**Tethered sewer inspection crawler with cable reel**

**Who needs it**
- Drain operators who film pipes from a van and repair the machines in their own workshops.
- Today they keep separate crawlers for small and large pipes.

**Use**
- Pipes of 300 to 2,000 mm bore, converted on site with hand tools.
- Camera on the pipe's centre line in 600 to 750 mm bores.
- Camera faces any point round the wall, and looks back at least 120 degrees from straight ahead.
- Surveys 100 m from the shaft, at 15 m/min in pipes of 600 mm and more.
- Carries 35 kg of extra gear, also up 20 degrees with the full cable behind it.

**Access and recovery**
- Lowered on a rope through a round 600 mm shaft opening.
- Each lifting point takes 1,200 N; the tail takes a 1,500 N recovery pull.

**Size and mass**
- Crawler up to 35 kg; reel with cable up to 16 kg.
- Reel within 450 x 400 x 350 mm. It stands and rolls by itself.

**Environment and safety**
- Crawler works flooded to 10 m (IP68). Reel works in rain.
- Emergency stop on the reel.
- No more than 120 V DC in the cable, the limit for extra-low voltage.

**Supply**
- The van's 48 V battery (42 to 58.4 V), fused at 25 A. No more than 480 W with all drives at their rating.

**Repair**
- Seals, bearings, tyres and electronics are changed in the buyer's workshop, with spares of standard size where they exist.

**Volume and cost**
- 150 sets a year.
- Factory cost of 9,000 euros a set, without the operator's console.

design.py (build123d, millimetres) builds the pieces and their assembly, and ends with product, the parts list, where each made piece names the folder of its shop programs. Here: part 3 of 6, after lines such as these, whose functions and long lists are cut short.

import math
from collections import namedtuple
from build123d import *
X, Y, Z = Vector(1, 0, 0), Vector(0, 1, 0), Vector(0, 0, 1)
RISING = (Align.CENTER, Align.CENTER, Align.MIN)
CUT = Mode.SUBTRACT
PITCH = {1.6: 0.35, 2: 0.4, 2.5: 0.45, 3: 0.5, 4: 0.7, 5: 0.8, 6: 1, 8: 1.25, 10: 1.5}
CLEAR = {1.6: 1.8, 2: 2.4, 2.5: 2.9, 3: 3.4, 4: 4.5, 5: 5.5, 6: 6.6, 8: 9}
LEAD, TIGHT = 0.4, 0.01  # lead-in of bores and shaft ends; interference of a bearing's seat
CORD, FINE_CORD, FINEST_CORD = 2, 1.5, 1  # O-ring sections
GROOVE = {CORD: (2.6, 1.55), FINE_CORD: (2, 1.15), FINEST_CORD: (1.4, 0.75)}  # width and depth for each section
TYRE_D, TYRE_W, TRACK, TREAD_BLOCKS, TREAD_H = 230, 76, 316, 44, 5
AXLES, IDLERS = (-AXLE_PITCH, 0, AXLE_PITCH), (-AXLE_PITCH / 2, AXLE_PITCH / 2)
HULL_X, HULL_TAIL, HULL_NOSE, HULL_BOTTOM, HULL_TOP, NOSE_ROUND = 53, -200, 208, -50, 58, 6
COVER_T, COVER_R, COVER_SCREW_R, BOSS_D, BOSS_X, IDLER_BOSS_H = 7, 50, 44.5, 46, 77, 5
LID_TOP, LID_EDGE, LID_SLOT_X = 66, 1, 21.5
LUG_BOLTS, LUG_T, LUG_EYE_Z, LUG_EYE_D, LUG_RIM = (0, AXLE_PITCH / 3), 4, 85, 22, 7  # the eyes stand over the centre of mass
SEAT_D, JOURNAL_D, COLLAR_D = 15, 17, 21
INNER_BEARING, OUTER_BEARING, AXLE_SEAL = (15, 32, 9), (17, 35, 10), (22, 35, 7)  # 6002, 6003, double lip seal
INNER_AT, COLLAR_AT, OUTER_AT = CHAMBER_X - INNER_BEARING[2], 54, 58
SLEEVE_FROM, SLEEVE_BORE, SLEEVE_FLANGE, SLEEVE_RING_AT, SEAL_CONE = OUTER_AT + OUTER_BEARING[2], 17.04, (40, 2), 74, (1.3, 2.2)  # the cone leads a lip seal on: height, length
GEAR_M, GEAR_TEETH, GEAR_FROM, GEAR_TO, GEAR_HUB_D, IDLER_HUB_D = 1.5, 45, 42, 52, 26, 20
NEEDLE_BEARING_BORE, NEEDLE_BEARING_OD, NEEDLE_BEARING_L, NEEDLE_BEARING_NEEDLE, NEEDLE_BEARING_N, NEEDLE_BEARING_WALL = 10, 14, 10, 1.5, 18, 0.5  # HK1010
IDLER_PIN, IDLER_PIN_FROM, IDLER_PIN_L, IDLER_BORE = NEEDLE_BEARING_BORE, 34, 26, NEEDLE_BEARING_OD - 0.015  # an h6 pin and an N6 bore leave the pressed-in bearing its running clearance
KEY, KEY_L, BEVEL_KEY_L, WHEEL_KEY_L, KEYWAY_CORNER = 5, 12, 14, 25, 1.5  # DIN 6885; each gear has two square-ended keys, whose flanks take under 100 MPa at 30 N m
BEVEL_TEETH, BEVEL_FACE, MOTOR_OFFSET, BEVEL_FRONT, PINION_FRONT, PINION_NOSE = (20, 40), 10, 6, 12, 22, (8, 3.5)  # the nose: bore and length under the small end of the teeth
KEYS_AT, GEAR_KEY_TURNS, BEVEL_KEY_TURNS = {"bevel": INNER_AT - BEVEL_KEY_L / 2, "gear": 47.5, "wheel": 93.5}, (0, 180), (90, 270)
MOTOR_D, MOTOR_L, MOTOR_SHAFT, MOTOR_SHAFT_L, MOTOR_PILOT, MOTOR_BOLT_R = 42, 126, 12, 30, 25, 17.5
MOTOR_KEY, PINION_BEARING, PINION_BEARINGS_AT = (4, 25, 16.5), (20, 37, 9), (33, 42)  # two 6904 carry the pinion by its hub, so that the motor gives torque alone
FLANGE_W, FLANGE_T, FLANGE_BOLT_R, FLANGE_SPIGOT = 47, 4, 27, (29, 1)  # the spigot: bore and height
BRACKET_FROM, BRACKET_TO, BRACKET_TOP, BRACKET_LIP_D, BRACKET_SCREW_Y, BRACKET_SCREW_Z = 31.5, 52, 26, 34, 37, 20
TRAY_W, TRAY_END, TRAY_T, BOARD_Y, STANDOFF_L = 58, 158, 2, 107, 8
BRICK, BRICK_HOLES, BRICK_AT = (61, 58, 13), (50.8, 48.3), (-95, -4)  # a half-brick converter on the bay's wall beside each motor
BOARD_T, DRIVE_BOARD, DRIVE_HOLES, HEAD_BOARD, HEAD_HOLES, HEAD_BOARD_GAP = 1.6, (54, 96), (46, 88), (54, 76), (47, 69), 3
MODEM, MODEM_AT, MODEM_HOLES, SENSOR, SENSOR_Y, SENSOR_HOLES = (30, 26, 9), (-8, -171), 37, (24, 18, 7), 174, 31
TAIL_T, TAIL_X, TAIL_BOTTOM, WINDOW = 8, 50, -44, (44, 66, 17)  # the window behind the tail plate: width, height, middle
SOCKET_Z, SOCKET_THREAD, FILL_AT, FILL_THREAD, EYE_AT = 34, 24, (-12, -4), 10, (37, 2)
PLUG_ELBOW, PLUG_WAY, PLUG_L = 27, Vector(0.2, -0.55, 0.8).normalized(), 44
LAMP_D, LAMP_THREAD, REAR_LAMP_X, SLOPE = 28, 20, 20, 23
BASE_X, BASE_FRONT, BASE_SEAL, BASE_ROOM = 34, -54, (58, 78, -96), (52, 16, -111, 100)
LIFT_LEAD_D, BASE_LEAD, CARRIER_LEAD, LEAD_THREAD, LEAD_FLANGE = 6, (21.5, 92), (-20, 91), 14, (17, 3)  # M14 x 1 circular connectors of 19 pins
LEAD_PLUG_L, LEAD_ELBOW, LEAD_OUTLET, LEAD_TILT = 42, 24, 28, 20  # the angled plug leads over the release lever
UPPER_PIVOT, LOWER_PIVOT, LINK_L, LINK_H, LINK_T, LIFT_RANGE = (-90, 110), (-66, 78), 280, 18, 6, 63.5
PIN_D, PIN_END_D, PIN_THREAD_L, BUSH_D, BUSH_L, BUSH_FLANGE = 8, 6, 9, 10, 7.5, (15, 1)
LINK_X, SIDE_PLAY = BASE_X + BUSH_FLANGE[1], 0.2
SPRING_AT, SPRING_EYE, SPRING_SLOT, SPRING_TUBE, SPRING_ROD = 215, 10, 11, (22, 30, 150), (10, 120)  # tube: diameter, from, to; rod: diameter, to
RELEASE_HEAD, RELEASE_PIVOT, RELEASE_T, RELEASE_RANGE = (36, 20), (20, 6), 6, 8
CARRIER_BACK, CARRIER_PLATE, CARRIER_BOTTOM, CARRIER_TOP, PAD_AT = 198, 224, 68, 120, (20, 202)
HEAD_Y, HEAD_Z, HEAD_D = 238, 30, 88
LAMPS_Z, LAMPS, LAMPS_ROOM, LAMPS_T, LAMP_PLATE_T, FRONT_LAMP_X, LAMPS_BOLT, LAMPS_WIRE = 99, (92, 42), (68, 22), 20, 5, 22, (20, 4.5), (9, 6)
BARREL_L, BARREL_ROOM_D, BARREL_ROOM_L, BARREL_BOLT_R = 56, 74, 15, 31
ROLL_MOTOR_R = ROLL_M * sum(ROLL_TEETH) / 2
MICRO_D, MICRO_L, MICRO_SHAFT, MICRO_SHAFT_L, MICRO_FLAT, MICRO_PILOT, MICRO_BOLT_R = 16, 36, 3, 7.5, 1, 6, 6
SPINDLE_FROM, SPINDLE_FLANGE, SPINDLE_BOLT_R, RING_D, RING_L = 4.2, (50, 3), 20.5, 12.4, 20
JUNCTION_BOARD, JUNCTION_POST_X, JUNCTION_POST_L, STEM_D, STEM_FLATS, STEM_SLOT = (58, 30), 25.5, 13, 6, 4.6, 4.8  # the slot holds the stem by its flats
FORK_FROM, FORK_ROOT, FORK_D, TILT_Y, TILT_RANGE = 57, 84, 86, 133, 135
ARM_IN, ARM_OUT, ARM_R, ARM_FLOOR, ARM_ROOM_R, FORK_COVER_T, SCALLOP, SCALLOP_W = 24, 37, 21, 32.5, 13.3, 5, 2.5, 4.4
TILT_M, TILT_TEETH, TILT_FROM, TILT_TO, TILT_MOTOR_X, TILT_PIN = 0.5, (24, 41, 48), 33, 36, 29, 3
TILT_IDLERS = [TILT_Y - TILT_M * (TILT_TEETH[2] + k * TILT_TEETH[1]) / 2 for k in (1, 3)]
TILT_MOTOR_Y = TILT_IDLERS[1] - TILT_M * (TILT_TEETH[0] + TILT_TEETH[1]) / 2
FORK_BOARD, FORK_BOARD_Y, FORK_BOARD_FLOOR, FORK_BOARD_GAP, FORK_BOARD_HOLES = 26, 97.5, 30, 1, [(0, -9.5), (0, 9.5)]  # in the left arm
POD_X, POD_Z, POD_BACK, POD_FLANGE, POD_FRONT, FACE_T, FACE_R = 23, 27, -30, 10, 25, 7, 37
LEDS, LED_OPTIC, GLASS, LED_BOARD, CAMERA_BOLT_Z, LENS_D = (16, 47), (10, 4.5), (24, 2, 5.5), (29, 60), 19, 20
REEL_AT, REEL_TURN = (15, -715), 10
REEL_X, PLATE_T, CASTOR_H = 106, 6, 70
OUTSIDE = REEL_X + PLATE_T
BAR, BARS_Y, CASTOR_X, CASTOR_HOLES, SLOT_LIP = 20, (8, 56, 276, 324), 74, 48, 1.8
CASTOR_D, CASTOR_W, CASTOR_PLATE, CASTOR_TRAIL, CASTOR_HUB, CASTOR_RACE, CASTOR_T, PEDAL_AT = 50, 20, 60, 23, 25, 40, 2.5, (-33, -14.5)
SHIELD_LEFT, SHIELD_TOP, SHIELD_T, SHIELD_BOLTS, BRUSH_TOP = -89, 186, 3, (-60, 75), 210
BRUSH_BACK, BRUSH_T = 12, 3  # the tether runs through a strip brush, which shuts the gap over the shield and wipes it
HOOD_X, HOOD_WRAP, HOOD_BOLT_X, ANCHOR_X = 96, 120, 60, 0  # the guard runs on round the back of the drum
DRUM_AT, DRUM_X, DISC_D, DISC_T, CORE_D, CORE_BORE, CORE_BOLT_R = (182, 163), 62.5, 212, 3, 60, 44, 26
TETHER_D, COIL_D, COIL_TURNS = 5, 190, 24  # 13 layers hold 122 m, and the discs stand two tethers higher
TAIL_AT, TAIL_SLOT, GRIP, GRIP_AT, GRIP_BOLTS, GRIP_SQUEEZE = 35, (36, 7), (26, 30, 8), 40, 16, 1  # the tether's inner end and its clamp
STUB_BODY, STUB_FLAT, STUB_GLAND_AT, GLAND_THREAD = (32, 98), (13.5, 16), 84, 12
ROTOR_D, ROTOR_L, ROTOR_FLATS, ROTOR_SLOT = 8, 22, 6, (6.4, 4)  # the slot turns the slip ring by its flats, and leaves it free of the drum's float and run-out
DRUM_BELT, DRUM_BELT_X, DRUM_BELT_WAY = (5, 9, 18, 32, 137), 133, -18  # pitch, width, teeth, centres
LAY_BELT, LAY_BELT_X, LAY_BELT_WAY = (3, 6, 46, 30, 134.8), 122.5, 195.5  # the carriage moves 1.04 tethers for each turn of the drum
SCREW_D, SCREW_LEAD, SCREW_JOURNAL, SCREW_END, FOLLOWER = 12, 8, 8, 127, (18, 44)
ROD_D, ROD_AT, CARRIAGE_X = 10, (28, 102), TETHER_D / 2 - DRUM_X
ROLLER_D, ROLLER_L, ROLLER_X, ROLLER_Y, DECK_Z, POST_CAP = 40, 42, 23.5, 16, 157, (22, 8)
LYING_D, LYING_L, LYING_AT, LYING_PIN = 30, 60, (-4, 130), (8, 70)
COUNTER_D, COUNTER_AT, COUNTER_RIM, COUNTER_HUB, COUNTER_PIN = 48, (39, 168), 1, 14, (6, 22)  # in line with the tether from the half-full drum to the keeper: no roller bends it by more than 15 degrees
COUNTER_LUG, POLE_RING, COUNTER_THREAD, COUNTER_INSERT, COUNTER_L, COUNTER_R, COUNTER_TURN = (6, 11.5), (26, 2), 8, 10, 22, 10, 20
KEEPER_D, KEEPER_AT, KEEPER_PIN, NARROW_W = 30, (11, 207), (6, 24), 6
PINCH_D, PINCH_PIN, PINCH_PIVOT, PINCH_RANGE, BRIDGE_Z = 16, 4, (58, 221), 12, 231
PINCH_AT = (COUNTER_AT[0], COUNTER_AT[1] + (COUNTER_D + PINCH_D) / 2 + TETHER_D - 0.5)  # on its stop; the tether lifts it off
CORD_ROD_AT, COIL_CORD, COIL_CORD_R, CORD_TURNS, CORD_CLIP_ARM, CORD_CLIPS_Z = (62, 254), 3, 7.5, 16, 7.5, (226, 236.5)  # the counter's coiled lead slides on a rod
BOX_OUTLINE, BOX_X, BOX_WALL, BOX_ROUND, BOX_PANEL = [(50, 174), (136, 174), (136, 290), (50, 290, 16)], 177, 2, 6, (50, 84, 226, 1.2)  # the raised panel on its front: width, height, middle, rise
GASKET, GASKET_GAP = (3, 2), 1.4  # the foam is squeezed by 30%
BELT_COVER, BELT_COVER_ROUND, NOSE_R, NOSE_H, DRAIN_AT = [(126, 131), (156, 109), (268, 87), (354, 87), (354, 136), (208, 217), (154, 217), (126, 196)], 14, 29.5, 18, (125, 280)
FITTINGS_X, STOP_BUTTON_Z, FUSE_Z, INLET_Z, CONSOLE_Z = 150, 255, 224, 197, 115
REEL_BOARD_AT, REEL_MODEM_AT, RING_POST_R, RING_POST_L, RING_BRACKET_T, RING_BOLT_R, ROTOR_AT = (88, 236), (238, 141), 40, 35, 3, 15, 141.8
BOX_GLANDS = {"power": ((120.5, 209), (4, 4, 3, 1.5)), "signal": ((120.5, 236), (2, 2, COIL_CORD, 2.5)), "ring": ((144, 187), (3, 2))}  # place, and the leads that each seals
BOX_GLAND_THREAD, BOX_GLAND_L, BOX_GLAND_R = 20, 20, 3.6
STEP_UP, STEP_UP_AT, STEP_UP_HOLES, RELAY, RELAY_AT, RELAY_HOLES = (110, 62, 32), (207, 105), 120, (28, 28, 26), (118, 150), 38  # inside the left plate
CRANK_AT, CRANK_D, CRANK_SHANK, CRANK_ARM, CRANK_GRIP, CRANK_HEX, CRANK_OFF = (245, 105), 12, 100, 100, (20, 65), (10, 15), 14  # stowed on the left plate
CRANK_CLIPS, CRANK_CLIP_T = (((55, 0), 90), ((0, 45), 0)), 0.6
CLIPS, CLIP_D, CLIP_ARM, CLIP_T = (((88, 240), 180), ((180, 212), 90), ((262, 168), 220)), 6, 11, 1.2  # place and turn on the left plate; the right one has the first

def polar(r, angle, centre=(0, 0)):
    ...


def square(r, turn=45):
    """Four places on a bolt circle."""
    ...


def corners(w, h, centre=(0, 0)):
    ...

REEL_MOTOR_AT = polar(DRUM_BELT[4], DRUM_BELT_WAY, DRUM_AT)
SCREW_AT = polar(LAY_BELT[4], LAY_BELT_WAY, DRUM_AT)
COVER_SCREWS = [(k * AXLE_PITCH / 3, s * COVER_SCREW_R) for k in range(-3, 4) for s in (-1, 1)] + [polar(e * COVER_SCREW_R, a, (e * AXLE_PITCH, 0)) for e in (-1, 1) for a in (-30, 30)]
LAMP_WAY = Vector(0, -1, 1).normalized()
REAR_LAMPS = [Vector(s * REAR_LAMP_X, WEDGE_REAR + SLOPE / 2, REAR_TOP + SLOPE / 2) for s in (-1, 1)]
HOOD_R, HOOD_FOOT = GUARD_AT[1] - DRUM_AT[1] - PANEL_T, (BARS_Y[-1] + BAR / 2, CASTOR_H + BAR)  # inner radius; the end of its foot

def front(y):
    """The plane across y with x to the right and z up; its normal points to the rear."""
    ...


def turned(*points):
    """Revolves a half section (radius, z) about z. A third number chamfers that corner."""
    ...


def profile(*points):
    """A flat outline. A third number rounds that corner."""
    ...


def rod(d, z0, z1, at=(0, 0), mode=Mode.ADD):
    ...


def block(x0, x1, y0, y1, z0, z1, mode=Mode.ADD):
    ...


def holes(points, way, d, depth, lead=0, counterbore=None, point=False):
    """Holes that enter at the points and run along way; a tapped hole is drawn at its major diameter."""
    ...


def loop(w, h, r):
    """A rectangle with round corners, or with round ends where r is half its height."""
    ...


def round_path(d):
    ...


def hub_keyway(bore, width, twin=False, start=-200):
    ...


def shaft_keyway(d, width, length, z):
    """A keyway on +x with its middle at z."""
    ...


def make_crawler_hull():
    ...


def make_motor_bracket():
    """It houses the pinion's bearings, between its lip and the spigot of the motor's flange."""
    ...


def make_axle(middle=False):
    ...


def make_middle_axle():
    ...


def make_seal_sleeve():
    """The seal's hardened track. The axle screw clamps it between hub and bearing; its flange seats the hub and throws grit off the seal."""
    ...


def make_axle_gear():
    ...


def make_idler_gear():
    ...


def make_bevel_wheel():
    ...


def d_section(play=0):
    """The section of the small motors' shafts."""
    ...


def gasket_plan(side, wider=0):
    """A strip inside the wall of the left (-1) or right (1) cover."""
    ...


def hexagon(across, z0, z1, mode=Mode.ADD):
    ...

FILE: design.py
def make_screw(standard, d, length):
    r, tip = d / 2, [(d / 2, -length, 0.12 * d), (0, -length)]
    key = {1.6: 1.5, 2: 1.5, 2.5: 2, 3: 2.5, 4: 3, 5: 4, 6: 5, 14: 7}[d]
    with BuildPart() as screw:
        if standard == "ISO4762":
            head = {1.6: 3, 2: 3.8, 2.5: 4.5, 3: 5.5, 4: 7, 5: 8.5, 6: 10}[d] / 2
            turned((0, d), (head, d, 0.1 * d), (head, 0), (r, 0), *tip)
            hexagon(key, 0.45 * d, d, CUT)
        elif standard == "ISO7380":
            turned((0, 0.55 * d), (0.4 * d, 0.55 * d), (0.72 * d, 0.37 * d), (0.95 * d, 0.08 * d), (0.95 * d, 0), (r, 0), *tip)
            hexagon(0.62 * d, 0.2 * d, d, CUT)
        elif standard == "ISO10642":
            turned((0, 0), (1.12 * d, 0), (r, -0.62 * d), *tip)
            hexagon(0.62 * d, -0.44 * d, 0, CUT)
        else:
            turned((0, 0), (r, 0), *tip)
            hexagon(r, -0.39 * length, 0, CUT)
    return screw.part


def make_nut(d, across, height, collar=0):
    with BuildPart() as nut:
        hexagon(across, 0, height)
        if collar:
            rod(0.92 * across, height, height + collar)
        rod(d, 0, height + collar, mode=CUT)
    return nut.part


def make_ring(bore, d, length, lead=0):
    """A washer, bush, spacer, disc or pin."""
    edge = (lead,) if lead else ()
    with BuildPart() as ring:
        turned((bore / 2, 0), (d / 2, 0, *edge), (d / 2, length, *edge), (bore / 2, length))
    return ring.part


def make_race(size, inner):
    bore, d, width = size
    split = bore + 0.32 * (d - bore)
    with BuildPart() as race:
        if inner:
            turned((bore / 2, 0), (split / 2, 0), (split / 2, width), (bore / 2, width))
        else:
            shield, rim = split / 2 + 0.1, d / 2 - 0.13 * (d - bore)
            turned((shield, 0.3), (rim, 0.3), (rim, 0), (d / 2, 0), (d / 2, width), (rim, width), (rim, width - 0.3), (shield, width - 0.3))
    return race.part


def make_lip_seal(bore, d, w):
    """One lip keeps the water out, the other the gas in; grease lies between them."""
    r, h = bore / 2, (d - bore) / 2
    half = [(1, 0.4), (0.93, 0.5), (0.76, 0.5), (0.72, 0.1), (0.34, 0.1), (0.34, 0.47), (0.26, 0.47), (0, 0.3)]
    with BuildPart() as seal:
        turned(*[(r + a * h, (0.5 + b) * w) for a, b in half + [(0.2, 0)] + [(a, -b) for a, b in half[::-1]]])
    return seal.part


def make_o_ring(path, cord=CORD, sunk=True):
    """It lies on the floor of its groove, whose face is z = 0."""
    line = loop(*path).outer_wire().moved(Pos(0, 0, (cord / 2 - GROOVE[cord][1]) * sunk))
    with BuildPart() as ring:
        with BuildSketch(Plane(line @ 0, z_dir=line % 0)):
            Circle(cord / 2)
        sweep(path=line)
    return ring.part


def make_circlip(groove, t, wide, lug):
    with BuildPart() as clip:
        with BuildSketch():
            with Locations((0, 0.2 * wide)):
                Circle(groove / 2 + 0.8 * wide)
            with Locations((0, -groove / 2 - lug / 2 + 1.2)):
                Rectangle(10, lug + 1)
            Circle(groove / 2, mode=CUT)
            Rectangle(3.4, groove, align=(Align.CENTER, Align.MAX), mode=CUT)
        extrude(amount=t)
    return clip.part


def make_key(width, length, square_ends=False):
    with BuildPart() as key:
        with BuildSketch():
            Rectangle(length, width) if square_ends else SlotOverall(length, width)
        extrude(amount=width)
    return key.part


def make_needle_bearing_cup():
    with BuildPart() as cup:
        Cylinder(NEEDLE_BEARING_OD / 2, NEEDLE_BEARING_L)
        fillet(cup.edges().filter_by(GeomType.CIRCLE), 0.8 * NEEDLE_BEARING_WALL)  # drawn and rolled over
        Cylinder(NEEDLE_BEARING_OD / 2 - NEEDLE_BEARING_WALL, NEEDLE_BEARING_L - 2 * NEEDLE_BEARING_WALL, mode=Mode.SUBTRACT)
        Cylinder(NEEDLE_BEARING_BORE / 2 + 0.2 * NEEDLE_BEARING_NEEDLE, NEEDLE_BEARING_L, mode=Mode.SUBTRACT)  # the lips keep the cage in
    return Pos(0, 0, NEEDLE_BEARING_L / 2) * cup.part


def make_needle_bearing_needles():
    middle, room = (NEEDLE_BEARING_BORE + NEEDLE_BEARING_NEEDLE) / 2, NEEDLE_BEARING_L - 2 * NEEDLE_BEARING_WALL
    with BuildPart() as needles:
        Cylinder(middle + 0.25 * NEEDLE_BEARING_NEEDLE, room - 0.2)  # the cage
        Cylinder(middle - 0.2 * NEEDLE_BEARING_NEEDLE, room, mode=Mode.SUBTRACT)
        with PolarLocations(middle, NEEDLE_BEARING_N):
            Cylinder(NEEDLE_BEARING_NEEDLE / 2 - 0.01, room - 0.4 * NEEDLE_BEARING_NEEDLE - 0.6)
    return Pos(0, 0, NEEDLE_BEARING_L / 2) * needles.part


def make_flanged_bush():
    bore, r, (flange, t) = PIN_D / 2 + 0.02, BUSH_D / 2, BUSH_FLANGE
    with BuildPart() as bush:
        turned((bore, t - BUSH_L), (r, t - BUSH_L, 0.4), (r, 0), (flange / 2, 0), (flange / 2, t), (bore, t))
    return bush.part


def make_insert():
    with BuildPart() as insert:
        turned((2.5, -10), (3, -10), (3, 0), (2.5, 0))
    return insert.part


def make_rubber_pad():
    with BuildPart() as pad:
        turned((0, 0), (4, 0), (3.35, -2), (0, -2))
    return pad.part


def make_drive_motor(brake=0):
    r, back = MOTOR_D / 2, -MOTOR_L - brake
    knob = [(0, back - 10), (7, back - 10, 1), (7, back)] if brake else [(0, back)]  # a twist releases the brake
    with BuildPart() as motor:
        turned(*knob, (r - 4, back, 1), (r - 4, back + 12), (r - 0.5, back + 12, 1), (r - 0.5, -56), (r, -56), (r, 0, 0.5), (MOTOR_PILOT / 2, 0), (MOTOR_PILOT / 2, 2, 0.3), (MOTOR_SHAFT / 2 + 0.1, 2), (MOTOR_SHAFT / 2 + 0.1, -12), (0, -12))
        holes([(x, y, 0) for x, y in square(MOTOR_BOLT_R)], -Z, 4, 8)
    return motor.part


def make_drive_shaft():
    with BuildPart() as shaft:
        turned((0, -11.9), (MOTOR_SHAFT / 2, -11.9), (MOTOR_SHAFT / 2, MOTOR_SHAFT_L, LEAD), (0, MOTOR_SHAFT_L))
        shaft_keyway(MOTOR_SHAFT, *MOTOR_KEY)
    return shaft.part


def make_micro_motor():
    r, bore = MICRO_D / 2, MICRO_SHAFT / 2 + 0.05
    with BuildPart() as motor:
        turned((0, -MICRO_L), (r - 2, -MICRO_L), (r - 2, 7 - MICRO_L), (r, 7 - MICRO_L), (r, 0, 0.3), (MICRO_PILOT / 2, 0), (MICRO_PILOT / 2, 1), (bore, 1), (bore, -6), (0, -6))
        holes([(0, s * MICRO_BOLT_R, 0) for s in (-1, 1)], -Z, 1.6, 3.5)
    return motor.part


def make_micro_shaft():
    with BuildPart() as shaft:
        rod(MICRO_SHAFT, -5.9, 2)
        extrude(d_section(), MICRO_SHAFT_L, dir=Z)
    return shaft.part


def make_module(size, apart, screw=2.5):
    """A potted electronics module with two ears."""
    with BuildPart() as module:
        Box(*size, align=RISING)
        extrude(loop(apart + 2.4 * screw, 3.2 * screw, 1.6 * screw), 2)
        holes([(s * apart / 2, 0, 0) for s in (-1, 1)], Z, CLEAR[screw], 2)
    return module.part


def make_brick():
    """Its base plate lies on z = 0."""
    with BuildPart() as brick:
        extrude(loop(*BRICK[:2], 2), BRICK[2])
        holes([(x, y, 0) for x, y in corners(*BRICK_HOLES)], Z, 3, BRICK[2])
    return brick.part


def make_tail_socket():
    with BuildPart() as socket:
        turned((0, -12), (SOCKET_THREAD / 2 - 3, -12), (SOCKET_THREAD / 2 - 3, -TAIL_T), (SOCKET_THREAD / 2, -TAIL_T), (SOCKET_THREAD / 2, 0), (17, 0), (17, 3), (14, 3), (14, 14, 1), (9, 14), (9, 6), (0, 6))
        with Locations((0, 0, 6)):
            with PolarLocations(5, 6):
                Cylinder(0.8, 6, align=RISING)
        block(-1, 1, 7.5, 9.5, 6, 14)  # indexing tab
    return socket.part


def make_tail_plug():
    elbow = Plane((0, 0, PLUG_ELBOW), z_dir=(PLUG_WAY.X, PLUG_WAY.Z, -PLUG_WAY.Y))
    with BuildPart() as plug:
        turned((14, 3.5), (18, 3.5, 1), (18, 19, 1.5), (14, 19), (14, PLUG_ELBOW), (0, PLUG_ELBOW), (0, 14), (14, 14))
        with PolarLocations(18.4, 18):
            Cylinder(1.2, 19, align=RISING, mode=CUT)  # grip of the locking sleeve
        with Locations(elbow):
            Sphere(12.8)
            Cone(12, 9, PLUG_L, align=RISING)
    return plug.part


def make_lead_socket():
    r, (flange, t) = LEAD_THREAD / 2, LEAD_FLANGE
    with BuildPart() as socket:
        turned((0, -8), (r, -8, 0.6), (r, 0), (flange / 2, 0), (flange / 2, 1), (r, 1), (r, t + 9, 0.6), (r - 1.5, t + 9), (r - 1.5, t + 2), (0, t + 2))
        hexagon(LEAD_THREAD + 0.5, 1, t)
    return socket.part


def make_lead_plug(angled=False):
    """One moulded end of the lift lead; the angled one leaves along x."""
    r, (ring, t) = LEAD_THREAD / 2, LEAD_FLANGE
    boot = [(r - 0.5, LEAD_ELBOW), (0, LEAD_ELBOW)] if angled else [(r - 0.5, LEAD_OUTLET), (4.5, LEAD_PLUG_L), (0, LEAD_PLUG_L)]
    with BuildPart() as plug:
        turned((r, t + 1), (ring / 2, t + 1, 0.5), (ring / 2, t + 13, 0.5), (r - 0.5, t + 13), *boot, (0, t + 9), (r, t + 9))
        if angled:
            with Locations(Plane((0, 0, LEAD_ELBOW), z_dir=X)):
                Sphere(r)
                Cone(r - 1, 4.5, LEAD_OUTLET, align=RISING)
    return plug.part


def make_fill_valve():
    with BuildPart() as valve:
        turned((0, -TAIL_T), (FILL_THREAD / 2, -TAIL_T), (FILL_THREAD / 2, 0), (5.5, 0), (5.5, 15, 1), (0, 15))
        hexagon(14, 0, 5)
    return valve.part


def make_eye_bolt(d=8, length=20):
    with BuildPart() as eye:
        turned((0, -length), (d / 2, -length, 0.6), (d / 2, 0), (10, 0), (10, 3), (7, 6), (0, 6))
        with Locations(Location((0, 0, 18), (90, 0, 0))):
            Torus(14, 4)
    return eye.part


def make_lamp():
    with BuildPart() as lamp:
        turned((0, -8), (LAMP_THREAD / 2, -8, 0.8), (LAMP_THREAD / 2, 0), (LAMP_D / 2, 0), (LAMP_D / 2, 3, 0.8), (LAMP_D / 2 - 1.5, 3), (LAMP_D / 2 - 1.5, 1), (0, 1))
    return lamp.part


def make_lamp_lens():
    return make_ring(0, LAMP_D - 3, 2.5, 0.4)


def make_rear_camera():
    with BuildPart() as camera:
        turned((0, -22), (6, -22), (6, -8), (7, -8), (7, 0), (8.5, 0), (8.5, 3, 0.8), (5.5, 3), (4.5, 1.5), (0, 2.2))
    return camera.part


def make_gland(cable_d):
    bore = cable_d + 0.2
    with BuildPart() as gland:
        turned((3.2, -6), (GLAND_THREAD / 2, -6), (GLAND_THREAD / 2, 0), (5.8, 0), (5.8, 8), (6.8, 8), (6.8, 19, 2.5), (bore / 2, 19), (bore / 2, 8), (3.2, 8))
        for z0, z1 in ((0, 4.6), (8, 15)):
            hexagon(14, z0, z1)
        rod(bore, -6, 19, mode=CUT)
    return gland.part


def make_zoom_camera():
    """Its flange lies on z = 0; the lens looks along +z."""
    with BuildPart() as camera:
        turned((0, -44), (11, -44), (11, 0), (LENS_D / 2, 0), (LENS_D / 2, 4.6), (8, 4.6), (7, 3), (0, 4))
        extrude(loop(28, 44, 5), 2, dir=-Z)
        extrude(Plane.XY.offset(-46) * loop(28, 32, 5), 14, dir=Z)
        holes([(0, s * CAMERA_BOLT_Z, 0) for s in (-1, 1)], -Z, CLEAR[2], 2)
    return camera.part

def make_spring_tube():
    d, start, end = SPRING_TUBE
    with BuildPart() as tube:
        with Locations(Plane.YZ.offset(start)):
            Cylinder(d / 2, end - start, align=RISING)
        fillet(tube.edges().filter_by(GeomType.CIRCLE), 2)
        holes([(end, 0, 0)], -X, SPRING_ROD[0] + 0.2, end - start - 4)
        rod(16, -SPRING_EYE / 2, SPRING_EYE / 2)
        block(0, start, -6, 6, -SPRING_EYE / 2, SPRING_EYE / 2)
        rod(PIN_D + 0.1, -SPRING_EYE / 2, SPRING_EYE / 2, mode=CUT)
    return tube.part


def make_spring_rod():
    """With its release head; the valve pin in the rod is left out."""
    (length, wide), (x, y), t, swing = RELEASE_HEAD, RELEASE_PIVOT, RELEASE_T / 2, math.radians(RELEASE_RANGE)
    h = wide / 2
    with BuildPart() as spring_rod:
        with Locations(Plane.YZ):
            Cylinder(SPRING_ROD[0] / 2, SPRING_ROD[1], align=RISING)
        rod(wide, -h, h)
        block(0, length, -h, h, -h, h)
        rod(PIN_D + 0.1, -h, h, mode=CUT)
        block(x - t, x + t / math.cos(swing) + (y + h) * math.tan(swing), -h, h, -t - 0.2, t + 0.2, CUT)  # its ends stop the lever
        rod(3, -h, h, RELEASE_PIVOT)
    return spring_rod.part


def make_release_lever():
    """It hangs through the head and is cranked round it, to a thumb pad in front of the arm cover."""
    (x, y), t = RELEASE_PIVOT, RELEASE_T / 2
    with BuildPart() as lever:
        with BuildSketch():
            add(profile((x - t, y), (x - t, -13, 1), (-12, -13, 2), (-16, 5, 3), (-38, 1), (-38, -2), (-20, 1, 1), (-16, -18, 5), (x + t, -18, 5), (x + t, y)))
            with Locations(RELEASE_PIVOT):
                Circle(t)
                Circle(1.55, mode=CUT)
        extrude(amount=t, both=True)
        extrude(profile((-21.5, 4), (-38, 1), (-38, -2), (-21.5, 0.75)), 8, both=True)
    return lever.part


def make_castor_plate():
    with BuildPart() as plate:
        extrude(loop(CASTOR_PLATE, CASTOR_PLATE, 5), CASTOR_T, dir=-Z)
        holes([(x, y, 0) for x, y in corners(CASTOR_HOLES, CASTOR_HOLES)], -Z, 6.2, CASTOR_T)
        turned((0, -2), (14.4, -2), (18.4, -5.6), (4, -5.6), (4, -12.2), (5.8, -12.2), (3.6, -14), (0, -14))  # upper race and king pin
    return plate.part


def make_castor_fork():
    axle = CASTOR_D / 2 - CASTOR_H
    with BuildPart() as fork:
        with BuildSketch(Plane.XZ):
            with Locations((-CASTOR_TRAIL, axle)):
                Circle(7.8)
            with Locations((-10, -14)):
                Rectangle(CASTOR_RACE + 20, 8)
            make_hull()
        extrude(amount=CASTOR_HUB / 2 + 2, both=True)
        block(-50, 50, -CASTOR_HUB / 2, CASTOR_HUB / 2, -CASTOR_H, -12, CUT)
        block(-50, -CASTOR_RACE / 2, -CASTOR_HUB / 2, CASTOR_HUB / 2, -12, 0, CUT)
        turned((0, -10), (CASTOR_RACE / 2, -10), (18.4, -6), (0, -6))  # lower race
        rod(8.2, -12, 0, mode=CUT)
        with Locations(Location((-CASTOR_TRAIL, 0, axle), (90, 0, 0))):
            Cylinder(3, CASTOR_HUB + 13)
        for s in (-1, 1):
            with BuildSketch(Plane((-CASTOR_TRAIL, s * (CASTOR_HUB / 2 + 2), axle), X, s * Y)):
                RegularPolygon(4.8, 6, major_radius=False)
            extrude(amount=4)
        with Locations(Location((PEDAL_AT[0], 0, PEDAL_AT[1]), (90, 0, 0))):
            Cylinder(2.5, CASTOR_HUB + 6)
    return fork.part


def make_castor_wheel():
    r, w = CASTOR_D / 2, CASTOR_W / 2
    with BuildPart() as wheel:
        turned((3.1, -12.3), (7.4, -12.3), (7.4, -4), (16.5, -4), (16.5, -w), (r, -w, 2.5), (r, w, 2.5), (16.5, w), (16.5, 4), (7.4, 4), (7.4, 12.3), (3.1, 12.3))
    return wheel.part


def make_castor_pedal():
    with BuildPart() as pedal:
        with BuildSketch(Plane.XZ):
            Circle(4)
            add(profile((0, 1), (-10, -0.7), (-22, -2), (-22, -4.6), (-9, -3.3), (0, -3.5)))
            Circle(2.6, mode=CUT)
        extrude(amount=CASTOR_HUB / 2 - 0.4, both=True)
    return pedal.part


def make_slot_nut():
    with BuildPart() as nut:
        extrude(Plane.YZ * profile((-5.2, 0), (-5.2, -1.3), (-2.6, -3.9), (2.6, -3.9), (5.2, -1.3), (5.2, 0), (2.9, 0), (2.9, 1), (-2.9, 1), (-2.9, 0)), 5, both=True)
        rod(5, -4, 1, mode=CUT)
    return nut.part


def pitch_radius(pitch, teeth):
    return pitch * teeth / (2 * math.pi)


def hub_screw_d(hub_l):
    return 4 if hub_l > 5 else 3


def make_pulley(belt, teeth, bore, key, hub=0, hub_l=0):
    """The belt's middle lies on z = 0, the hub above it, with a set screw toward -x."""
    pitch, half = belt[0], belt[1] / 2 + 0.5
    r, top = pitch_radius(pitch, teeth) - 0.12 * pitch, half + 1
    with BuildPart() as pulley:
        turned((bore / 2, -top), (r + 2, -top), (r + 2, -half), (r, -half), (r, half), (r + 2, half), (r + 2, top), *[(hub / 2, z) for z in (top, top + hub_l) if hub], (bore / 2, top + hub_l))
        with BuildSketch():
            with PolarLocations(r, teeth):
                SlotOverall(0.8 * pitch, 0.6 * pitch)
        extrude(amount=half, both=True, mode=CUT)
        if key:
            hub_keyway(bore, key)
        if hub:
            holes([(0, 0, top + hub_l / 2)], -X, hub_screw_d(hub_l), hub)
    return pulley.part


def make_belt(belt):
    """Round the drum's pulley at the origin and the other on +x; its teeth are left out."""
    pitch, width, far, near, apart = belt
    with BuildPart() as band:
        for grow, mode in ((0.23 * pitch, Mode.ADD), (-0.12 * pitch, CUT)):
            r0, r1 = pitch_radius(pitch, near) + grow, pitch_radius(pitch, far) + grow
            a = math.degrees(math.acos((r0 - r1) / apart))
            ends = [polar(r0, a), polar(r0, -a), polar(r1, -a, (apart, 0)), polar(r1, a, (apart, 0))]
            with BuildSketch():
                with BuildLine():
                    ThreePointArc(ends[0], (-r0, 0), ends[1])
                    Line(ends[1], ends[2])
                    ThreePointArc(ends[2], (apart + r1, 0), ends[3])
                    Line(ends[3], ends[0])
                make_face()
            extrude(amount=width / 2, both=True, mode=mode)
    return band.part


def make_reversing_screw():
    """Its crossed grooves are left out."""
    r, j, shoulder = SCREW_D / 2, SCREW_JOURNAL / 2, REEL_X - BUSH_FLANGE[1] - 0.25
    with BuildPart() as screw:
        turned((0, -OUTSIDE), (j, -OUTSIDE, LEAD), (j, -shoulder), (r, -shoulder), (r, shoulder), (j, shoulder), (j, SCREW_END, LEAD), (0, SCREW_END))
    return screw.part


def make_tether_coil():
    """Its layers are one solid."""
    r, inside, outside, run = COIL_D / 2 - TETHER_D / 2, DRUM_X - TETHER_D / 2 - 0.5, DRUM_X + DISC_T + TETHER_D / 2, TAIL_SLOT[0] / 2 - 2
    z = [DRUM_X * (2 * k / COIL_TURNS - 1) for k in range(COIL_TURNS + 1)]
    with BuildPart() as coil:
        with BuildSketch(Plane.XZ):
            with BuildLine():
                Polyline((r + 1, z[-1]), (CORE_D / 2, z[-1]), (CORE_D / 2, z[0]), (r + 1, z[0]))
                for z0, z1 in zip(z, z[1:]):
                    ThreePointArc((r + 1, z0), (COIL_D / 2, (z0 + z1) / 2), (r + 1, z1))
            make_face()
        revolve(axis=Axis.Z)
        with BuildLine():  # its inner end passes through the right disc
            step = Spline((TAIL_AT, -run, inside), (TAIL_AT, run, outside), tangents=(Y, Y))
            Line(step @ 1, (TAIL_AT, GRIP_AT + GRIP[1] / 2 + 2, outside))
        with BuildSketch(Plane(step @ 0, z_dir=Y)):
            Circle(TETHER_D / 2)
        sweep()
    return coil.part


def make_strip_brush():
    """Its bristles are one solid, parted where the tether lies."""
    foot, parting = SHIELD_TOP - BRUSH_BACK, TETHER_D / 2 + 0.2
    with BuildPart() as brush:
        block(SHIELD_LEFT, REEL_X - 1, foot, SHIELD_TOP, 0, BRUSH_T)
        block(SHIELD_LEFT, REEL_X - 1, SHIELD_TOP, BRUSH_TOP, 0.5, BRUSH_T - 0.5)
        block(CARRIAGE_X - parting, CARRIAGE_X + parting, (SHIELD_TOP + BRUSH_TOP) / 2, BRUSH_TOP, 0, BRUSH_T, CUT)
        holes([(x, foot + BRUSH_BACK / 2, 0) for x in SHIELD_BOLTS], Z, CLEAR[3], BRUSH_T)
    return brush.part


def make_standoff(d, across, length):
    with BuildPart() as post:
        hexagon(across, 0, length)
        rod(d, -5.5, 0)
        rod(d, length - 6.5, length, mode=CUT)
    return post.part


def make_reel_ring():
    with BuildPart() as ring:
        turned((ROTOR_D / 2 + 0.1, 0), (18.5, 0), (18.5, 2), (11, 2), (11, 20, 1), (0, 20), (0, 14), (ROTOR_D / 2 + 0.1, 14))
        holes([(0, s * RING_BOLT_R, 0) for s in (-1, 1)], Z, CLEAR[3], 2)
    return ring.part


def make_ring_shaft(d, bore, length, flats):
    """The inner part of a slip ring; its free end has two flats."""
    with BuildPart() as shaft:
        turned((bore / 2, 0), (d / 2, 0), (d / 2, length), (bore / 2, length))
        for x in (flats / 2, -flats / 2 - d):
            block(x, x + d, -d, d, 0, 4.5, CUT)
    return shaft.part


def make_head_ring():
    with BuildPart() as ring:
        turned((STEM_D / 2 + 0.08, 0), (RING_D / 2, 0), (RING_D / 2, RING_L), (0, RING_L), (0, 14), (STEM_D / 2 + 0.08, 14))
    return ring.part


def gland_ways(name):
    leads = BOX_GLANDS[name][1]
    return [polar(BOX_GLAND_R, 45 + 360 * k / len(leads)) for k in range(len(leads))]


def make_box_gland(name):
    """Its rubber insert has a slit hole for each lead, so that the leads go in with their plugs on."""
    r = BOX_GLAND_THREAD / 2
    with BuildPart() as gland:
        turned((0, -PLATE_T), (r, -PLATE_T, 0.8), (r, 0), (r - 0.5, 0), (r - 0.5, 7), (r + 0.5, 7), (r + 0.5, BOX_GLAND_L, 2.5), (0, BOX_GLAND_L))
        for z0, z1 in ((0, 4), (7, 15)):
            with BuildSketch(Plane.XY.offset(z0)):
                RegularPolygon(r + 1, 6, major_radius=False, rotation=30)
            extrude(amount=z1 - z0)
        rod(2 * r - 5, -PLATE_T, 8, mode=CUT)
        for at, d in zip(gland_ways(name), BOX_GLANDS[name][1]):
            rod(d, 0, BOX_GLAND_L, at, CUT)
    return gland.part


def make_gasket(side):
    with BuildPart() as gasket:
        extrude(gasket_plan(side), GASKET[1], dir=side * Z)
    return gasket.part


def make_cable_clip(d=CLIP_D, arm=CLIP_ARM):
    """The cable runs along y; the screw stands on +x."""
    r = d / 2 + CLIP_T
    with BuildPart() as clip:
        with BuildSketch(Plane.XZ):
            Rectangle(arm + 5, 2 * CLIP_T, align=Align.MIN)
            with Locations((0, r)):
                Circle(r)
                Circle(d / 2, mode=CUT)
        extrude(amount=5, both=True)
        holes([(arm, 0, 0)], Z, 4.4, 2 * CLIP_T)
    return clip.part


def make_hand_crank():
    """Its shank lies along x, its arm along y. The grip's bearing is left out."""
    hex_from, bend = CRANK_SHANK - CRANK_HEX[1], 1.5 * CRANK_D
    with BuildPart() as crank:
        with BuildLine():
            FilletPolyline((hex_from, 0), (0, 0), (0, CRANK_ARM), (-bend - 2, CRANK_ARM), radius=bend)
        with BuildSketch(Plane.YZ.offset(hex_from)):
            Circle(CRANK_D / 2)
        sweep()
        with BuildSketch(Plane.YZ.offset(hex_from)):
            RegularPolygon(CRANK_HEX[0] / 2, 6, major_radius=False)
        extrude(amount=CRANK_HEX[1])
        with Locations(Plane((-bend - 2, CRANK_ARM, 0), z_dir=-X)):
            Cylinder(CRANK_GRIP[0] / 2, CRANK_GRIP[1], align=RISING)
    return crank.part


def make_crank_clip():
    """The bar runs along y."""
    r, t = CRANK_D / 2 - 0.2, CRANK_CLIP_T
    with BuildPart() as clip:
        with BuildSketch(Plane.XZ):
            for wall, mode in ((t, Mode.ADD), (0, CUT)):
                with Locations((0, t - wall)):
                    Rectangle(9 + 2 * wall, CRANK_OFF, align=(Align.CENTER, Align.MIN), mode=mode)
                with Locations((0, CRANK_OFF)):
                    Circle(r + wall, mode=mode)
            with Locations((0, CRANK_OFF)):
                Rectangle(CRANK_D - 2.5, CRANK_D, align=(Align.CENTER, Align.MIN), mode=CUT)
        extrude(amount=6, both=True)
        rod(CLEAR[4], 0, t, mode=CUT)
    return clip.part


def make_stop_body():
    with BuildPart() as body:
        turned((0, -13), (11, -13), (11, 0), (14.75, 0), (14.75, 11, 1), (9.15, 11), (9.15, 4), (0, 4))
    return body.part


def make_stop_head():
    with BuildPart() as head:
        turned((0, 9), (9, 9), (9, 20), (15, 20, 1.5), (15, 30), (12, 36), (6, 39), (0, 39))
    return head.part


def make_stop_nut():
    with BuildPart() as nut:
        turned((11, -8), (14.5, -8), (14.5, -2), (11, -2))
        with PolarLocations(14.5, 12):
            Cylinder(1.45, 20, mode=CUT)
    return nut.part


def make_stop_contacts():
    with BuildPart() as contacts:
        block(-14.75, 14.75, -14.75, 14.75, -19, -13)
        block(-10, 10, -19, 19, -47, -19)
    return contacts.part


def make_fuse_holder():
    with BuildPart() as holder:
        turned((0, -40), (6.5, -40), (6.5, -12), (8, -12), (8, 0), (9.5, 0), (9.5, 3), (8, 3), (8, 14, 1), (0, 14))
    return holder.part


def make_supply_socket():
    with BuildPart() as socket:
        turned((0, -19), (7, -19), (7, -12), (10, -12), (10, 0), (13, 0), (13, 3, 0.5), (10, 3), (10, 15, 0.5), (8, 15), (8, 3), (0, 3))
        with PolarLocations(3.5, 2):
            Cylinder(1.5, 12, align=RISING)
        block(-1, 1, 6.5, 8.5, 3, 15)  # indexing tab
    return socket.part


def make_console_socket():
    with BuildPart() as socket:
        turned((0, -19), (4, -19), (4, -15), (8, -15), (8, 0), (10, 0), (10, 4, 0.5), (6, 4), (6, -5), (4.2, -5), (4.2, 3), (0, 3))
    return socket.part


# ---- Places. A seat is the frame of one sub-assembly on one body; its tag says which.

Seat = namedtuple("Seat", "tag body at")
Copy = namedtuple("Copy", "name tag body at")
COPIES, FASTENERS = {}, {}
FLIP, HANDS = Rot(180, 0, 0), (("right", 1), ("left", -1))


def facing(point, way, x=None):
    return Location(Plane(origin=Vector(point), x_dir=x, z_dir=way))


def each(points, way):
    return [facing(p, way) for p in points]


def level(points, z, way=Z):
    return [facing((x, y, z), way) for x, y in points]


def across(x, y=0, z=0, way=1):
    """For a piece whose z lies across the product; its y is up."""
    return facing((x, y, z), way * X, way * Y)


def rise(*heights):
    return [Pos(0, 0, z) for z in heights]


def keyed(d, width, z, turns=(0,)):
    return [Rot(0, 0, turn) * facing((d / 2 - 0.6 * width, 0, z), X, Z) for turn in turns]


def on(body, seats):
    return [s._replace(body=body) for s in seats]


def within(seats, place):
    return [s._replace(at=s.at * place) for s in seats]


def fit(name, shape, seats, places=(Pos(),)):
    """One copy at each place of each seat."""
    spots = [(s, s.at * p) for s in seats for p in places]
    COPIES[name] = [Copy(f"{name}-{k}", s.tag, s.body, at) for k, (s, at) in enumerate(spots, 1)]
    return [c.at * shape for c in COPIES[name]]


def screws(name, standard, d, length, seats, places):
    FASTENERS[name] = {"bought": f"{standard} M{d}x{length}", "material": "stainless steel 304", "finish": "stainless steel"}
    return fit(name, make_screw(standard, d, length), seats, places)


def lock_nuts(name, d, seats, places):
    FASTENERS[name] = {"bought": f"ISO10511 M{d}", "material": "stainless steel 304", "finish": "stainless steel"}
    return fit(name, make_nut(d, *{4: (7, 3.2, 1.8), 5: (8, 4.7, 1.5), 6: (10, 5.2, 1.8)}[d]), seats, places)


def dowels(name, d, length, seats, places, wet=False):
    FASTENERS[name] = {"bought": f"ISO2338 {d}x{length}", **({"material": "stainless steel 304", "finish": "stainless steel"} if wet else {})}
    return fit(name, make_ring(0, d, length, d / 10), seats, places)


def o_rings(name, path, cord, seats, places, sunk=True):
    w, h, r = path
    bore = (2 * (w + h) - 8 * r) / math.pi + 2 * r - cord
    FASTENERS[name] = {"bought": f"nitrile O-ring {bore:.0f} x {cord}", "material": "rubber NBR", "finish": "black rubber", "grams": round(0.003 * cord ** 2 * (bore + cord), 2)}
    return fit(name, make_o_ring(path, cord, sunk), seats, places)


CRAWLER, REEL = Pos(0, 0, TYRE_D / 2), Pos(*REEL_AT) * Rot(0, 0, REEL_TURN)
HEAD = CRAWLER * Pos(0, HEAD_Y, HEAD_Z)
HULL = [Seat("", "hull", CRAWLER)]
SIDES = [Seat("right", "hull", CRAWLER), Seat("left", "hull", CRAWLER * Rot(0, 0, 180))]
FLANKS = within(SIDES, across(0))
WHEELS = [Seat(f"{s.tag} {name}", f"{s.tag} {name} wheel", s.at * across(0, e * y)) for s, e in zip(SIDES, (1, -1)) for name, y in zip(("rear", "middle", "front"), AXLES)]
MIDDLES, ENDS = [w for w in WHEELS if "middle" in w.tag], [w for w in WHEELS if "middle" not in w.tag]
IDLER_SEATS = [Seat(f"{s.tag} {name} idler", f"{s.tag} {name} idler", s.at * across(0, e * y)) for s, e in zip(SIDES, (1, -1)) for name, y in zip(("rear", "front"), IDLERS)]
MOTORS = [s._replace(body=f"{s.tag} motor") for s in SIDES]
MOTOR_FACE, PINION_APEX = facing((MOTOR_OFFSET, -BRACKET_TO - FLANGE_T, 0), Y, -Z), facing((MOTOR_OFFSET, 0, 0), -Y, -Z)
BOARD_Z = BRACKET_TOP + STANDOFF_L
DRIVE_BOARDS = within(SIDES, Pos(0, -BOARD_Y, BOARD_Z))
UNDER_LID = within(HULL, Pos(0, 0, HULL_TOP) * Rot(0, 180, 0))
TAIL = within(HULL, Location(front(HULL_TAIL - TAIL_T)))
LUGS = [Seat(tag, "hull", CRAWLER * across(s * (HULL_X + COVER_T), sum(LUG_BOLTS) / 2, COVER_SCREW_R, s)) for tag, s in HANDS]
COVER_SCREW_SEATS = [flank._replace(at=flank.at * Pos(y, z)) for flank, (_, s) in zip(FLANKS, HANDS) for y, z in COVER_SCREWS if z < 0 or s * y not in LUG_BOLTS]
UPPER_ARM, LOWER_ARM = [Seat("upper", "upper links", CRAWLER * Pos(0, *UPPER_PIVOT))], [Seat("lower", "lower links", CRAWLER * Pos(0, *LOWER_PIVOT))]
ARMS, CARRIER = UPPER_ARM + LOWER_ARM, on("carrier", HULL)
LINK_OUT = LINK_X + LINK_T
LINK_PLACES = [across(LINK_OUT - LINK_T), across(-LINK_OUT)]
SPRING_FOOT, SPRING_HEAD = Vector(0, *LOWER_PIVOT), Vector(0, UPPER_PIVOT[0] + SPRING_AT, UPPER_PIVOT[1])
SPRING_WAY = (SPRING_HEAD - SPRING_FOOT).normalized()
SPRING_TOP = [Seat("", "spring rod", CRAWLER * facing(SPRING_HEAD, -X, -SPRING_WAY))]
LEAD_ENDS = [Seat("base", "hull", CRAWLER * facing((BASE_LEAD[0], BASE_FRONT, BASE_LEAD[1]), Y, X)), Seat("carrier", "carrier", CRAWLER * facing((CARRIER_LEAD[0], CARRIER_BACK, CARRIER_LEAD[1]), -Y, X) * Rot(0, 0, LEAD_TILT))]
FRONT_LAMPS = within(CARRIER, facing((0, HEAD_Y, LAMPS_Z), Y, X))
LAMP_SEATS = [Seat(f"rear {k}", "hull", CRAWLER * facing(p, LAMP_WAY)) for k, p in enumerate(REAR_LAMPS)] + [Seat(f"front {k}", "carrier", FRONT_LAMPS[0].at * Pos(s * FRONT_LAMP_X, 0, LAMPS_T + LAMP_PLATE_T)) for k, s in enumerate((-1, 1))]
BARREL, FORK = [Seat("", "carrier", HEAD * Location(Plane.ZX))], [Seat("", "fork", HEAD)]
SPINDLE = on("fork", BARREL)
JUNCTION = [Seat("", "carrier", HEAD * Location(front(BARREL_ROOM_L - JUNCTION_POST_L)))]
MICRO_MOTORS = [Seat("roll", "carrier", BARREL[0].at * Pos(ROLL_MOTOR_R, 0, BARREL_ROOM_L) * Rot(0, 180, 0)), Seat("tilt", "fork", HEAD * across(TILT_MOTOR_X, TILT_MOTOR_Y))]
MICRO_SHAFTS = [Seat(s.tag, f"{s.tag} motor", s.at * Rot(0, 0, turn)) for s, turn in zip(MICRO_MOTORS, (180, 180 / TILT_TEETH[0]))]
TILT_IDLER_SEATS = [Seat(f"idler {k}", f"tilt idler {k}", HEAD * across(0, y)) for k, y in enumerate(TILT_IDLERS, 1)]
POD = [Seat("", "pod", HEAD * Pos(0, TILT_Y, 0))]
TRUNNIONS = [Seat(tag, "pod", POD[0].at * across(0, way=s)) for tag, s in HANDS]
FORK_COVERS = [Seat(tag, "fork", HEAD * facing((s * ARM_OUT, 0, 0), s * X, Y)) for tag, s in HANDS]
FORK_BOARD_SEAT = within(FORK, facing((-FORK_BOARD_FLOOR - FORK_BOARD_GAP, FORK_BOARD_Y, 0), -X, Y))
FACE = within(POD, facing((0, POD_FRONT, 0), Y, X))
FRAME = [Seat("", "reel", REEL)]
LEFT_PLATE, RIGHT_PLATE = within(FRAME, across(-OUTSIDE)), within(FRAME, across(REEL_X))
DRUM_ENDS = [Seat("right", "drum", REEL * across(0, *DRUM_AT)), Seat("left", "drum", REEL * across(0, *DRUM_AT) * FLIP)]
DRIVEN_END, FREE_END = DRUM_ENDS[:1], DRUM_ENDS[1:]
REEL_MOTOR = [Seat("reel", "reel motor", REEL * across(OUTSIDE, *REEL_MOTOR_AT) * Rot(0, 0, DRUM_BELT_WAY))]
DRIVE_MOTORS = within(MOTORS, MOTOR_FACE) + REEL_MOTOR
DRIVE_CASES = within(SIDES, MOTOR_FACE) + on("reel", REEL_MOTOR)
REEL_BOARD = [Seat("reel", "reel", REEL * across(-OUTSIDE - STANDOFF_L, *REEL_BOARD_AT, -1))]
MODEMS = [Seat("hull", "hull", CRAWLER * Pos(*MODEM_AT, LID_TOP)), Seat("reel", "reel", REEL * across(OUTSIDE, *REEL_MODEM_AT))]
RING_BRACKET = within(FRAME, across(OUTSIDE + RING_POST_L, *DRUM_AT) * Rot(0, 0, 90 + DRUM_BELT_WAY))
LAY_SCREW, CARRIAGE = [Seat("", "lay screw", REEL * across(0, *SCREW_AT))], [Seat("", "carriage", REEL * Pos(CARRIAGE_X, 0, 0))]
ROLLERS = [Seat(tag, f"{tag} roller", CARRIAGE[0].at * Pos(s * ROLLER_X, ROLLER_Y, DECK_Z)) for tag, s in HANDS]
LYING, COUNTER = on("lying roller", within(CARRIAGE, across(0, *LYING_AT))), on("counter", within(CARRIAGE, across(0, *COUNTER_AT)))
KEEPER, PINCH, PINCH_HINGE = (on(body, within(CARRIAGE, across(0, *at))) for body, at in (("keeper roller", KEEPER_AT), ("pinch roller", PINCH_AT), ("pinch arm", PINCH_PIVOT)))
CASTORS = [Seat(f"{end} {side}", f"{end} {side} castor", REEL * Pos(s * CASTOR_X, sum(bars) / 2, CASTOR_H) * Rot(0, 0, turn)) for end, bars, turn in (("near", BARS_Y[:2], 90), ("far", BARS_Y[2:], -90)) for side, s in HANDS]
CASTOR_WHEELS = [s._replace(body=s.body + " wheel") for s in within(CASTORS, facing((-CASTOR_TRAIL, 0, CASTOR_D / 2 - CASTOR_H), Y))]
PEDALS = [s._replace(body=s.body + " pedal") for s in within(CASTORS, Pos(PEDAL_AT[0], 0, PEDAL_AT[1]))]
SHIELD_Y = BARS_Y[1] + BAR / 2
STOP_BUTTON, FUSE, INLET = ([Seat(tag, "reel", REEL * facing((-FITTINGS_X, max(BOX_OUTLINE)[0], z), Y, -X))] for tag, z in (("stop", STOP_BUTTON_Z), ("fuse", FUSE_Z), ("inlet", INLET_Z)))
CONSOLE = [Seat("console", "reel", REEL * facing((FITTINGS_X, max(BELT_COVER)[0], CONSOLE_Z), Y))]
CLIP_SEATS = [Seat("left", "reel", REEL * across(-REEL_X, *at) * Rot(0, 0, turn)) for at, turn in CLIPS] + [Seat("right", "reel", REEL * across(REEL_X, *CLIPS[0][0], -1))]
CORD_CLIPS = [Seat("plate", "reel", REEL * across(-REEL_X, CORD_ROD_AT[0] + CORD_CLIP_ARM, CORD_CLIPS_Z[0]) * Rot(0, 0, 180)),
              Seat("carriage", "carriage", CARRIAGE[0].at * across(COUNTER_LUG[1], CORD_ROD_AT[0] - CORD_CLIP_ARM, CORD_CLIPS_Z[1]))]
COUNTER_SEAT = within(CARRIAGE, across(COUNTER_LUG[0], *polar(COUNTER_R, COUNTER_TURN, COUNTER_AT)))
GLAND_SEATS = {name: within(FRAME, across(OUTSIDE if name == "ring" else -REEL_X, *at)) for name, (at, _) in BOX_GLANDS.items()}
CRANK_CLIP_SEATS = [Seat("", "reel", REEL * across(-OUTSIDE, CRANK_AT[0] + y, CRANK_AT[1] + z, -1) * Rot(0, 0, turn)) for (y, z), turn in CRANK_CLIPS]
STEP_UP_SEAT, RELAY_SEAT = (within(FRAME, across(-REEL_X, *at)) for at in (STEP_UP_AT, RELAY_AT))
HOOD_SEATS = [Seat("", "reel", REEL * Pos(s * HOOD_BOLT_X, BARS_Y[-1], HOOD_FOOT[1])) for s in (-1, 1)]
ANCHOR = within(FRAME, facing((ANCHOR_X, BARS_Y[-1] + BAR / 2, CASTOR_H + BAR / 2), Y, X))
GRIP_SEAT = within(DRIVEN_END, Pos(TAIL_AT, GRIP_AT, DRUM_X + DISC_T))
DRUM_PULLEY, LAY_PULLEY = within(DRIVEN_END, Pos(0, 0, DRUM_BELT_X)), within(DRIVEN_END, Pos(0, 0, LAY_BELT_X))
MOTOR_PULLEY, SCREW_PULLEY = within(REEL_MOTOR, Pos(0, 0, DRUM_BELT_X - OUTSIDE) * FLIP), within(LAY_SCREW, Location((0, 0, LAY_BELT_X), -90) * FLIP)


# ---- Words for the product

def numbers(vector):
    return [round(v, 4) for v in vector]


def spot(seat, point=(0, 0, 0)):
    return numbers((seat.at * Pos(*point)).position)


def heading(seat, way):
    return numbers(Vector(spot(seat, way)) - Vector(spot(seat)))


def copy_of(name, tag=""):
    return next(c.name for c in COPIES[name] if c.tag.startswith(tag))


def made(folder, material, finish, **words):
    return {"folder": folder, "material": material, "finish": finish, **words}


def bought(name, material, finish, grams, *threads, **words):
    return {"bought": name, "material": material, "finish": finish, "grams": grams, **({"threads": list(threads)} if threads else {}), **words}


def thread(male, d, pitch, start, end):
    return {"male": male, "d": d, "pitch": pitch, "from": list(start), "to": list(end)}


def axial(male, d, pitch, z0, z1, at=(0, 0)):
    return thread(male, d, pitch, (*at, z0), (*at, z1))


def pulley(belt, teeth, bore, grams, hub=0, hub_l=0):
    z, d = belt[1] / 2 + 1.5 + hub_l / 2, hub_screw_d(hub_l)
    set_screw = [thread(False, d, PITCH[d], (-hub / 2, 0, z), (-bore / 2, 0, z))] if hub else []
    return bought(f"timing pulley GT3 {belt[0]}M, {teeth} teeth, for {belt[1]} mm belt, bore {bore}", "aluminium 6061-T6", "aluminium", grams, *set_screw)


def joined(name, host, how):
    """Each copy with the host of its own sub-assembly."""
    return [[c.name, h.name, how] for c in COPIES[name] for h in COPIES[host] if c.body == h.body and (c.tag.startswith(h.tag) or h.tag.startswith(c.tag))]


def hinge(seat, base, way=Z, point=(0, 0, 0), name=None, **words):
    return {"name": name or seat.body, "type": "hinge", "on": base, "moves": seat.body, "at": spot(seat, point), "axis": heading(seat, way), **words}


def geared(follows, drive, ratio, *between, **words):
    return {"follows": follows, "drive": drive, "ratio": ratio, "between": list(between), **words}


def put(names, way=Z, travel=40, tag="", then=(), **words):
    """Steps for the copies of a piece, or of the parts of a unit. The ways are in the piece's own frame; copies that come the same way share a step."""
    names = names if isinstance(names, tuple) else (names,)
    steps = {}
    for unit in zip(*[[c for c in COPIES[n] if c.tag.startswith(tag)] for n in names]):
        moves = [heading(unit[0], m) for m in (way * travel, *then)]
        route = words or ({"path": moves} if then else {"from": heading(unit[0], way), "travel": travel})
        steps.setdefault(str([round(v, 1) + 0 for m in moves for v in m]) + unit[0].name * (len(names) > 1), {"put": [], **route})["put"] += [c.name for c in unit]
    return list(steps.values())


def group(name, seat, way, travel, *steps, then=()):
    """What is built aside and then brought in, along a way in the seat's frame."""
    steps = sum(steps, [])
    route = {"path": [heading(seat, m) for m in (way * travel, *then)]} if then else {"from": heading(seat, way), "travel": travel}
    return [s for s in steps if "group" in s] + [{"group": name, "steps": [s for s in steps if "group" not in s]}, {"put": [f"@{name}"], **route}]


def cable(d, colour, *runs):
    """Each run is a seat and the points of the cable in its frame."""
    points = [(seat.body, Vector(spot(seat, p))) for seat, *line in runs for p in line]
    ahead = [(b[1] - a[1]).normalized() for a, b in zip(points, points[1:])]
    return {"d": d, "finish": f"{colour} rubber", "through": [[body, numbers(p), numbers((a + b).normalized())] for (body, p), a, b in zip(points, ahead[:1] + ahead, ahead + ahead[-1:])]}


def sealed(name, k, outward=True):
    """The run of a lead through its hole in a gland; outward is from the thread to the cap."""
    return GLAND_SEATS[name][0], *[(*gland_ways(name)[k], z) for z in (-PLATE_T, 6, BOX_GLAND_L - 1, BOX_GLAND_L + 1)[::1 if outward else -1]]


def plug(board, at, height):
    return board, (*at, BOARD_T + height)


if __name__ == "__main__":
    both = (-1, 1)
    back = HULL_TAIL - TAIL_T
    ends_of = lambda x, y=0, z=0: [across(s * x, y, z, s) for s in both]
    slot_places = [Pos(x, y, SLOT_LIP) * Rot(180, 0, 90) for x, y in corners(CASTOR_HOLES, CASTOR_HOLES)]
    frame_bolts = [(y, CASTOR_H + BAR / 2) for y in BARS_Y] + [ROD_AT, CORD_ROD_AT]
    behind_wall = [Pos(0, 0, -BOX_WALL) * FLIP]
    hub_screw = lambda belt, bore, length, hub_l: [facing((-bore / 2 - length, 0, belt[1] / 2 + 1.5 + hub_l / 2), -X)]

    assembly = Compound(children=[
        *fit("Hull", make_crawler_hull(), HULL),  # Hull
        *fit("Idler pin", make_ring(0, IDLER_PIN, IDLER_PIN_L, 1), on("hull", IDLER_SEATS), rise(IDLER_PIN_FROM)),  # Idler pin
        *fit("Idler gear", make_idler_gear(), IDLER_SEATS),  # Idler gear
        *fit("Idler bearing cup", make_needle_bearing_cup(), IDLER_SEATS, rise(GEAR_FROM)),  # Idler bearing cup
        *fit("Idler bearing needles", make_needle_bearing_needles(), IDLER_SEATS, rise(GEAR_FROM)),  # Idler bearing needles
        *fit("End axle", make_axle(), ENDS),  # End axle
        *fit("Middle axle", make_middle_axle(), MIDDLES),  # Middle axle
        *fit("Axle gear", make_axle_gear(), WHEELS),  # Axle gear
        *fit("Gear key", make_key(KEY, KEY_L, True), WHEELS, keyed(JOURNAL_D, KEY, KEYS_AT["gear"], GEAR_KEY_TURNS)),  # Gear key
        *fit("Wheel key", make_key(KEY, WHEEL_KEY_L), WHEELS, keyed(SEAT_D, KEY, KEYS_AT["wheel"])),  # Wheel key

        *fit("Bevel key", make_key(KEY, BEVEL_KEY_L, True), MIDDLES, keyed(SEAT_D, KEY, KEYS_AT["bevel"], BEVEL_KEY_TURNS)),  # Bevel key
        *fit("Hull bearing inner ring", make_race(INNER_BEARING, True), WHEELS, rise(INNER_AT)),  # Hull bearing inner ring
        *fit("Hull bearing outer ring", make_race(INNER_BEARING, False), on("hull", WHEELS), rise(INNER_AT)),  # Hull bearing outer ring
        *fit("Cover bearing inner ring", make_race(OUTER_BEARING, True), WHEELS, rise(OUTER_AT)),  # Cover bearing inner ring
        *fit("Cover bearing outer ring", make_race(OUTER_BEARING, False), on("hull", WHEELS), rise(OUTER_AT)),  # Cover bearing outer ring
        *fit("Axle seal", make_lip_seal(*AXLE_SEAL), on("hull", WHEELS), rise(BOSS_X - AXLE_SEAL[2] - 0.3)),  # Axle seal
        *fit("Seal sleeve", make_seal_sleeve(), WHEELS),  # Seal sleeve
        *o_rings("Sleeve O-ring", round_path(JOURNAL_D + 2 * GROOVE[FINE_CORD][1] - FINE_CORD), FINE_CORD, WHEELS, rise(SLEEVE_RING_AT), False),  # Sleeve O-ring
        *fit("Bevel wheel", make_bevel_wheel(), MIDDLES, [Location((0, 0, MOTOR_OFFSET), BEVEL_KEY_TURNS[0])]),  # Bevel wheel
        *fit("Axle circlip", make_circlip(14.3, 1, 2.2, 3.6), MIDDLES, [Location((0, 0, MOTOR_OFFSET + BEVEL_FRONT - 1), 90)]),  # Axle circlip
        *fit("Motor bracket", make_motor_bracket(), SIDES),  # Motor bracket
        *fit("Front pinion bearing inner ring", make_race(PINION_BEARING, True), within(MOTORS, PINION_APEX), rise(PINION_BEARINGS_AT[0])),  # Front pinion bearing inner ring
        *fit("Front pinion bearing outer ring", make_race(PINION_BEARING, False), within(SIDES, PINION_APEX), rise(PINION_BEARINGS_AT[0])),  # Front pinion bearing outer ring
        *fit("Rear pinion bearing inner ring", make_race(PINION_BEARING, True), within(MOTORS, PINION_APEX), rise(PINION_BEARINGS_AT[1])),  # Rear pinion bearing inner ring
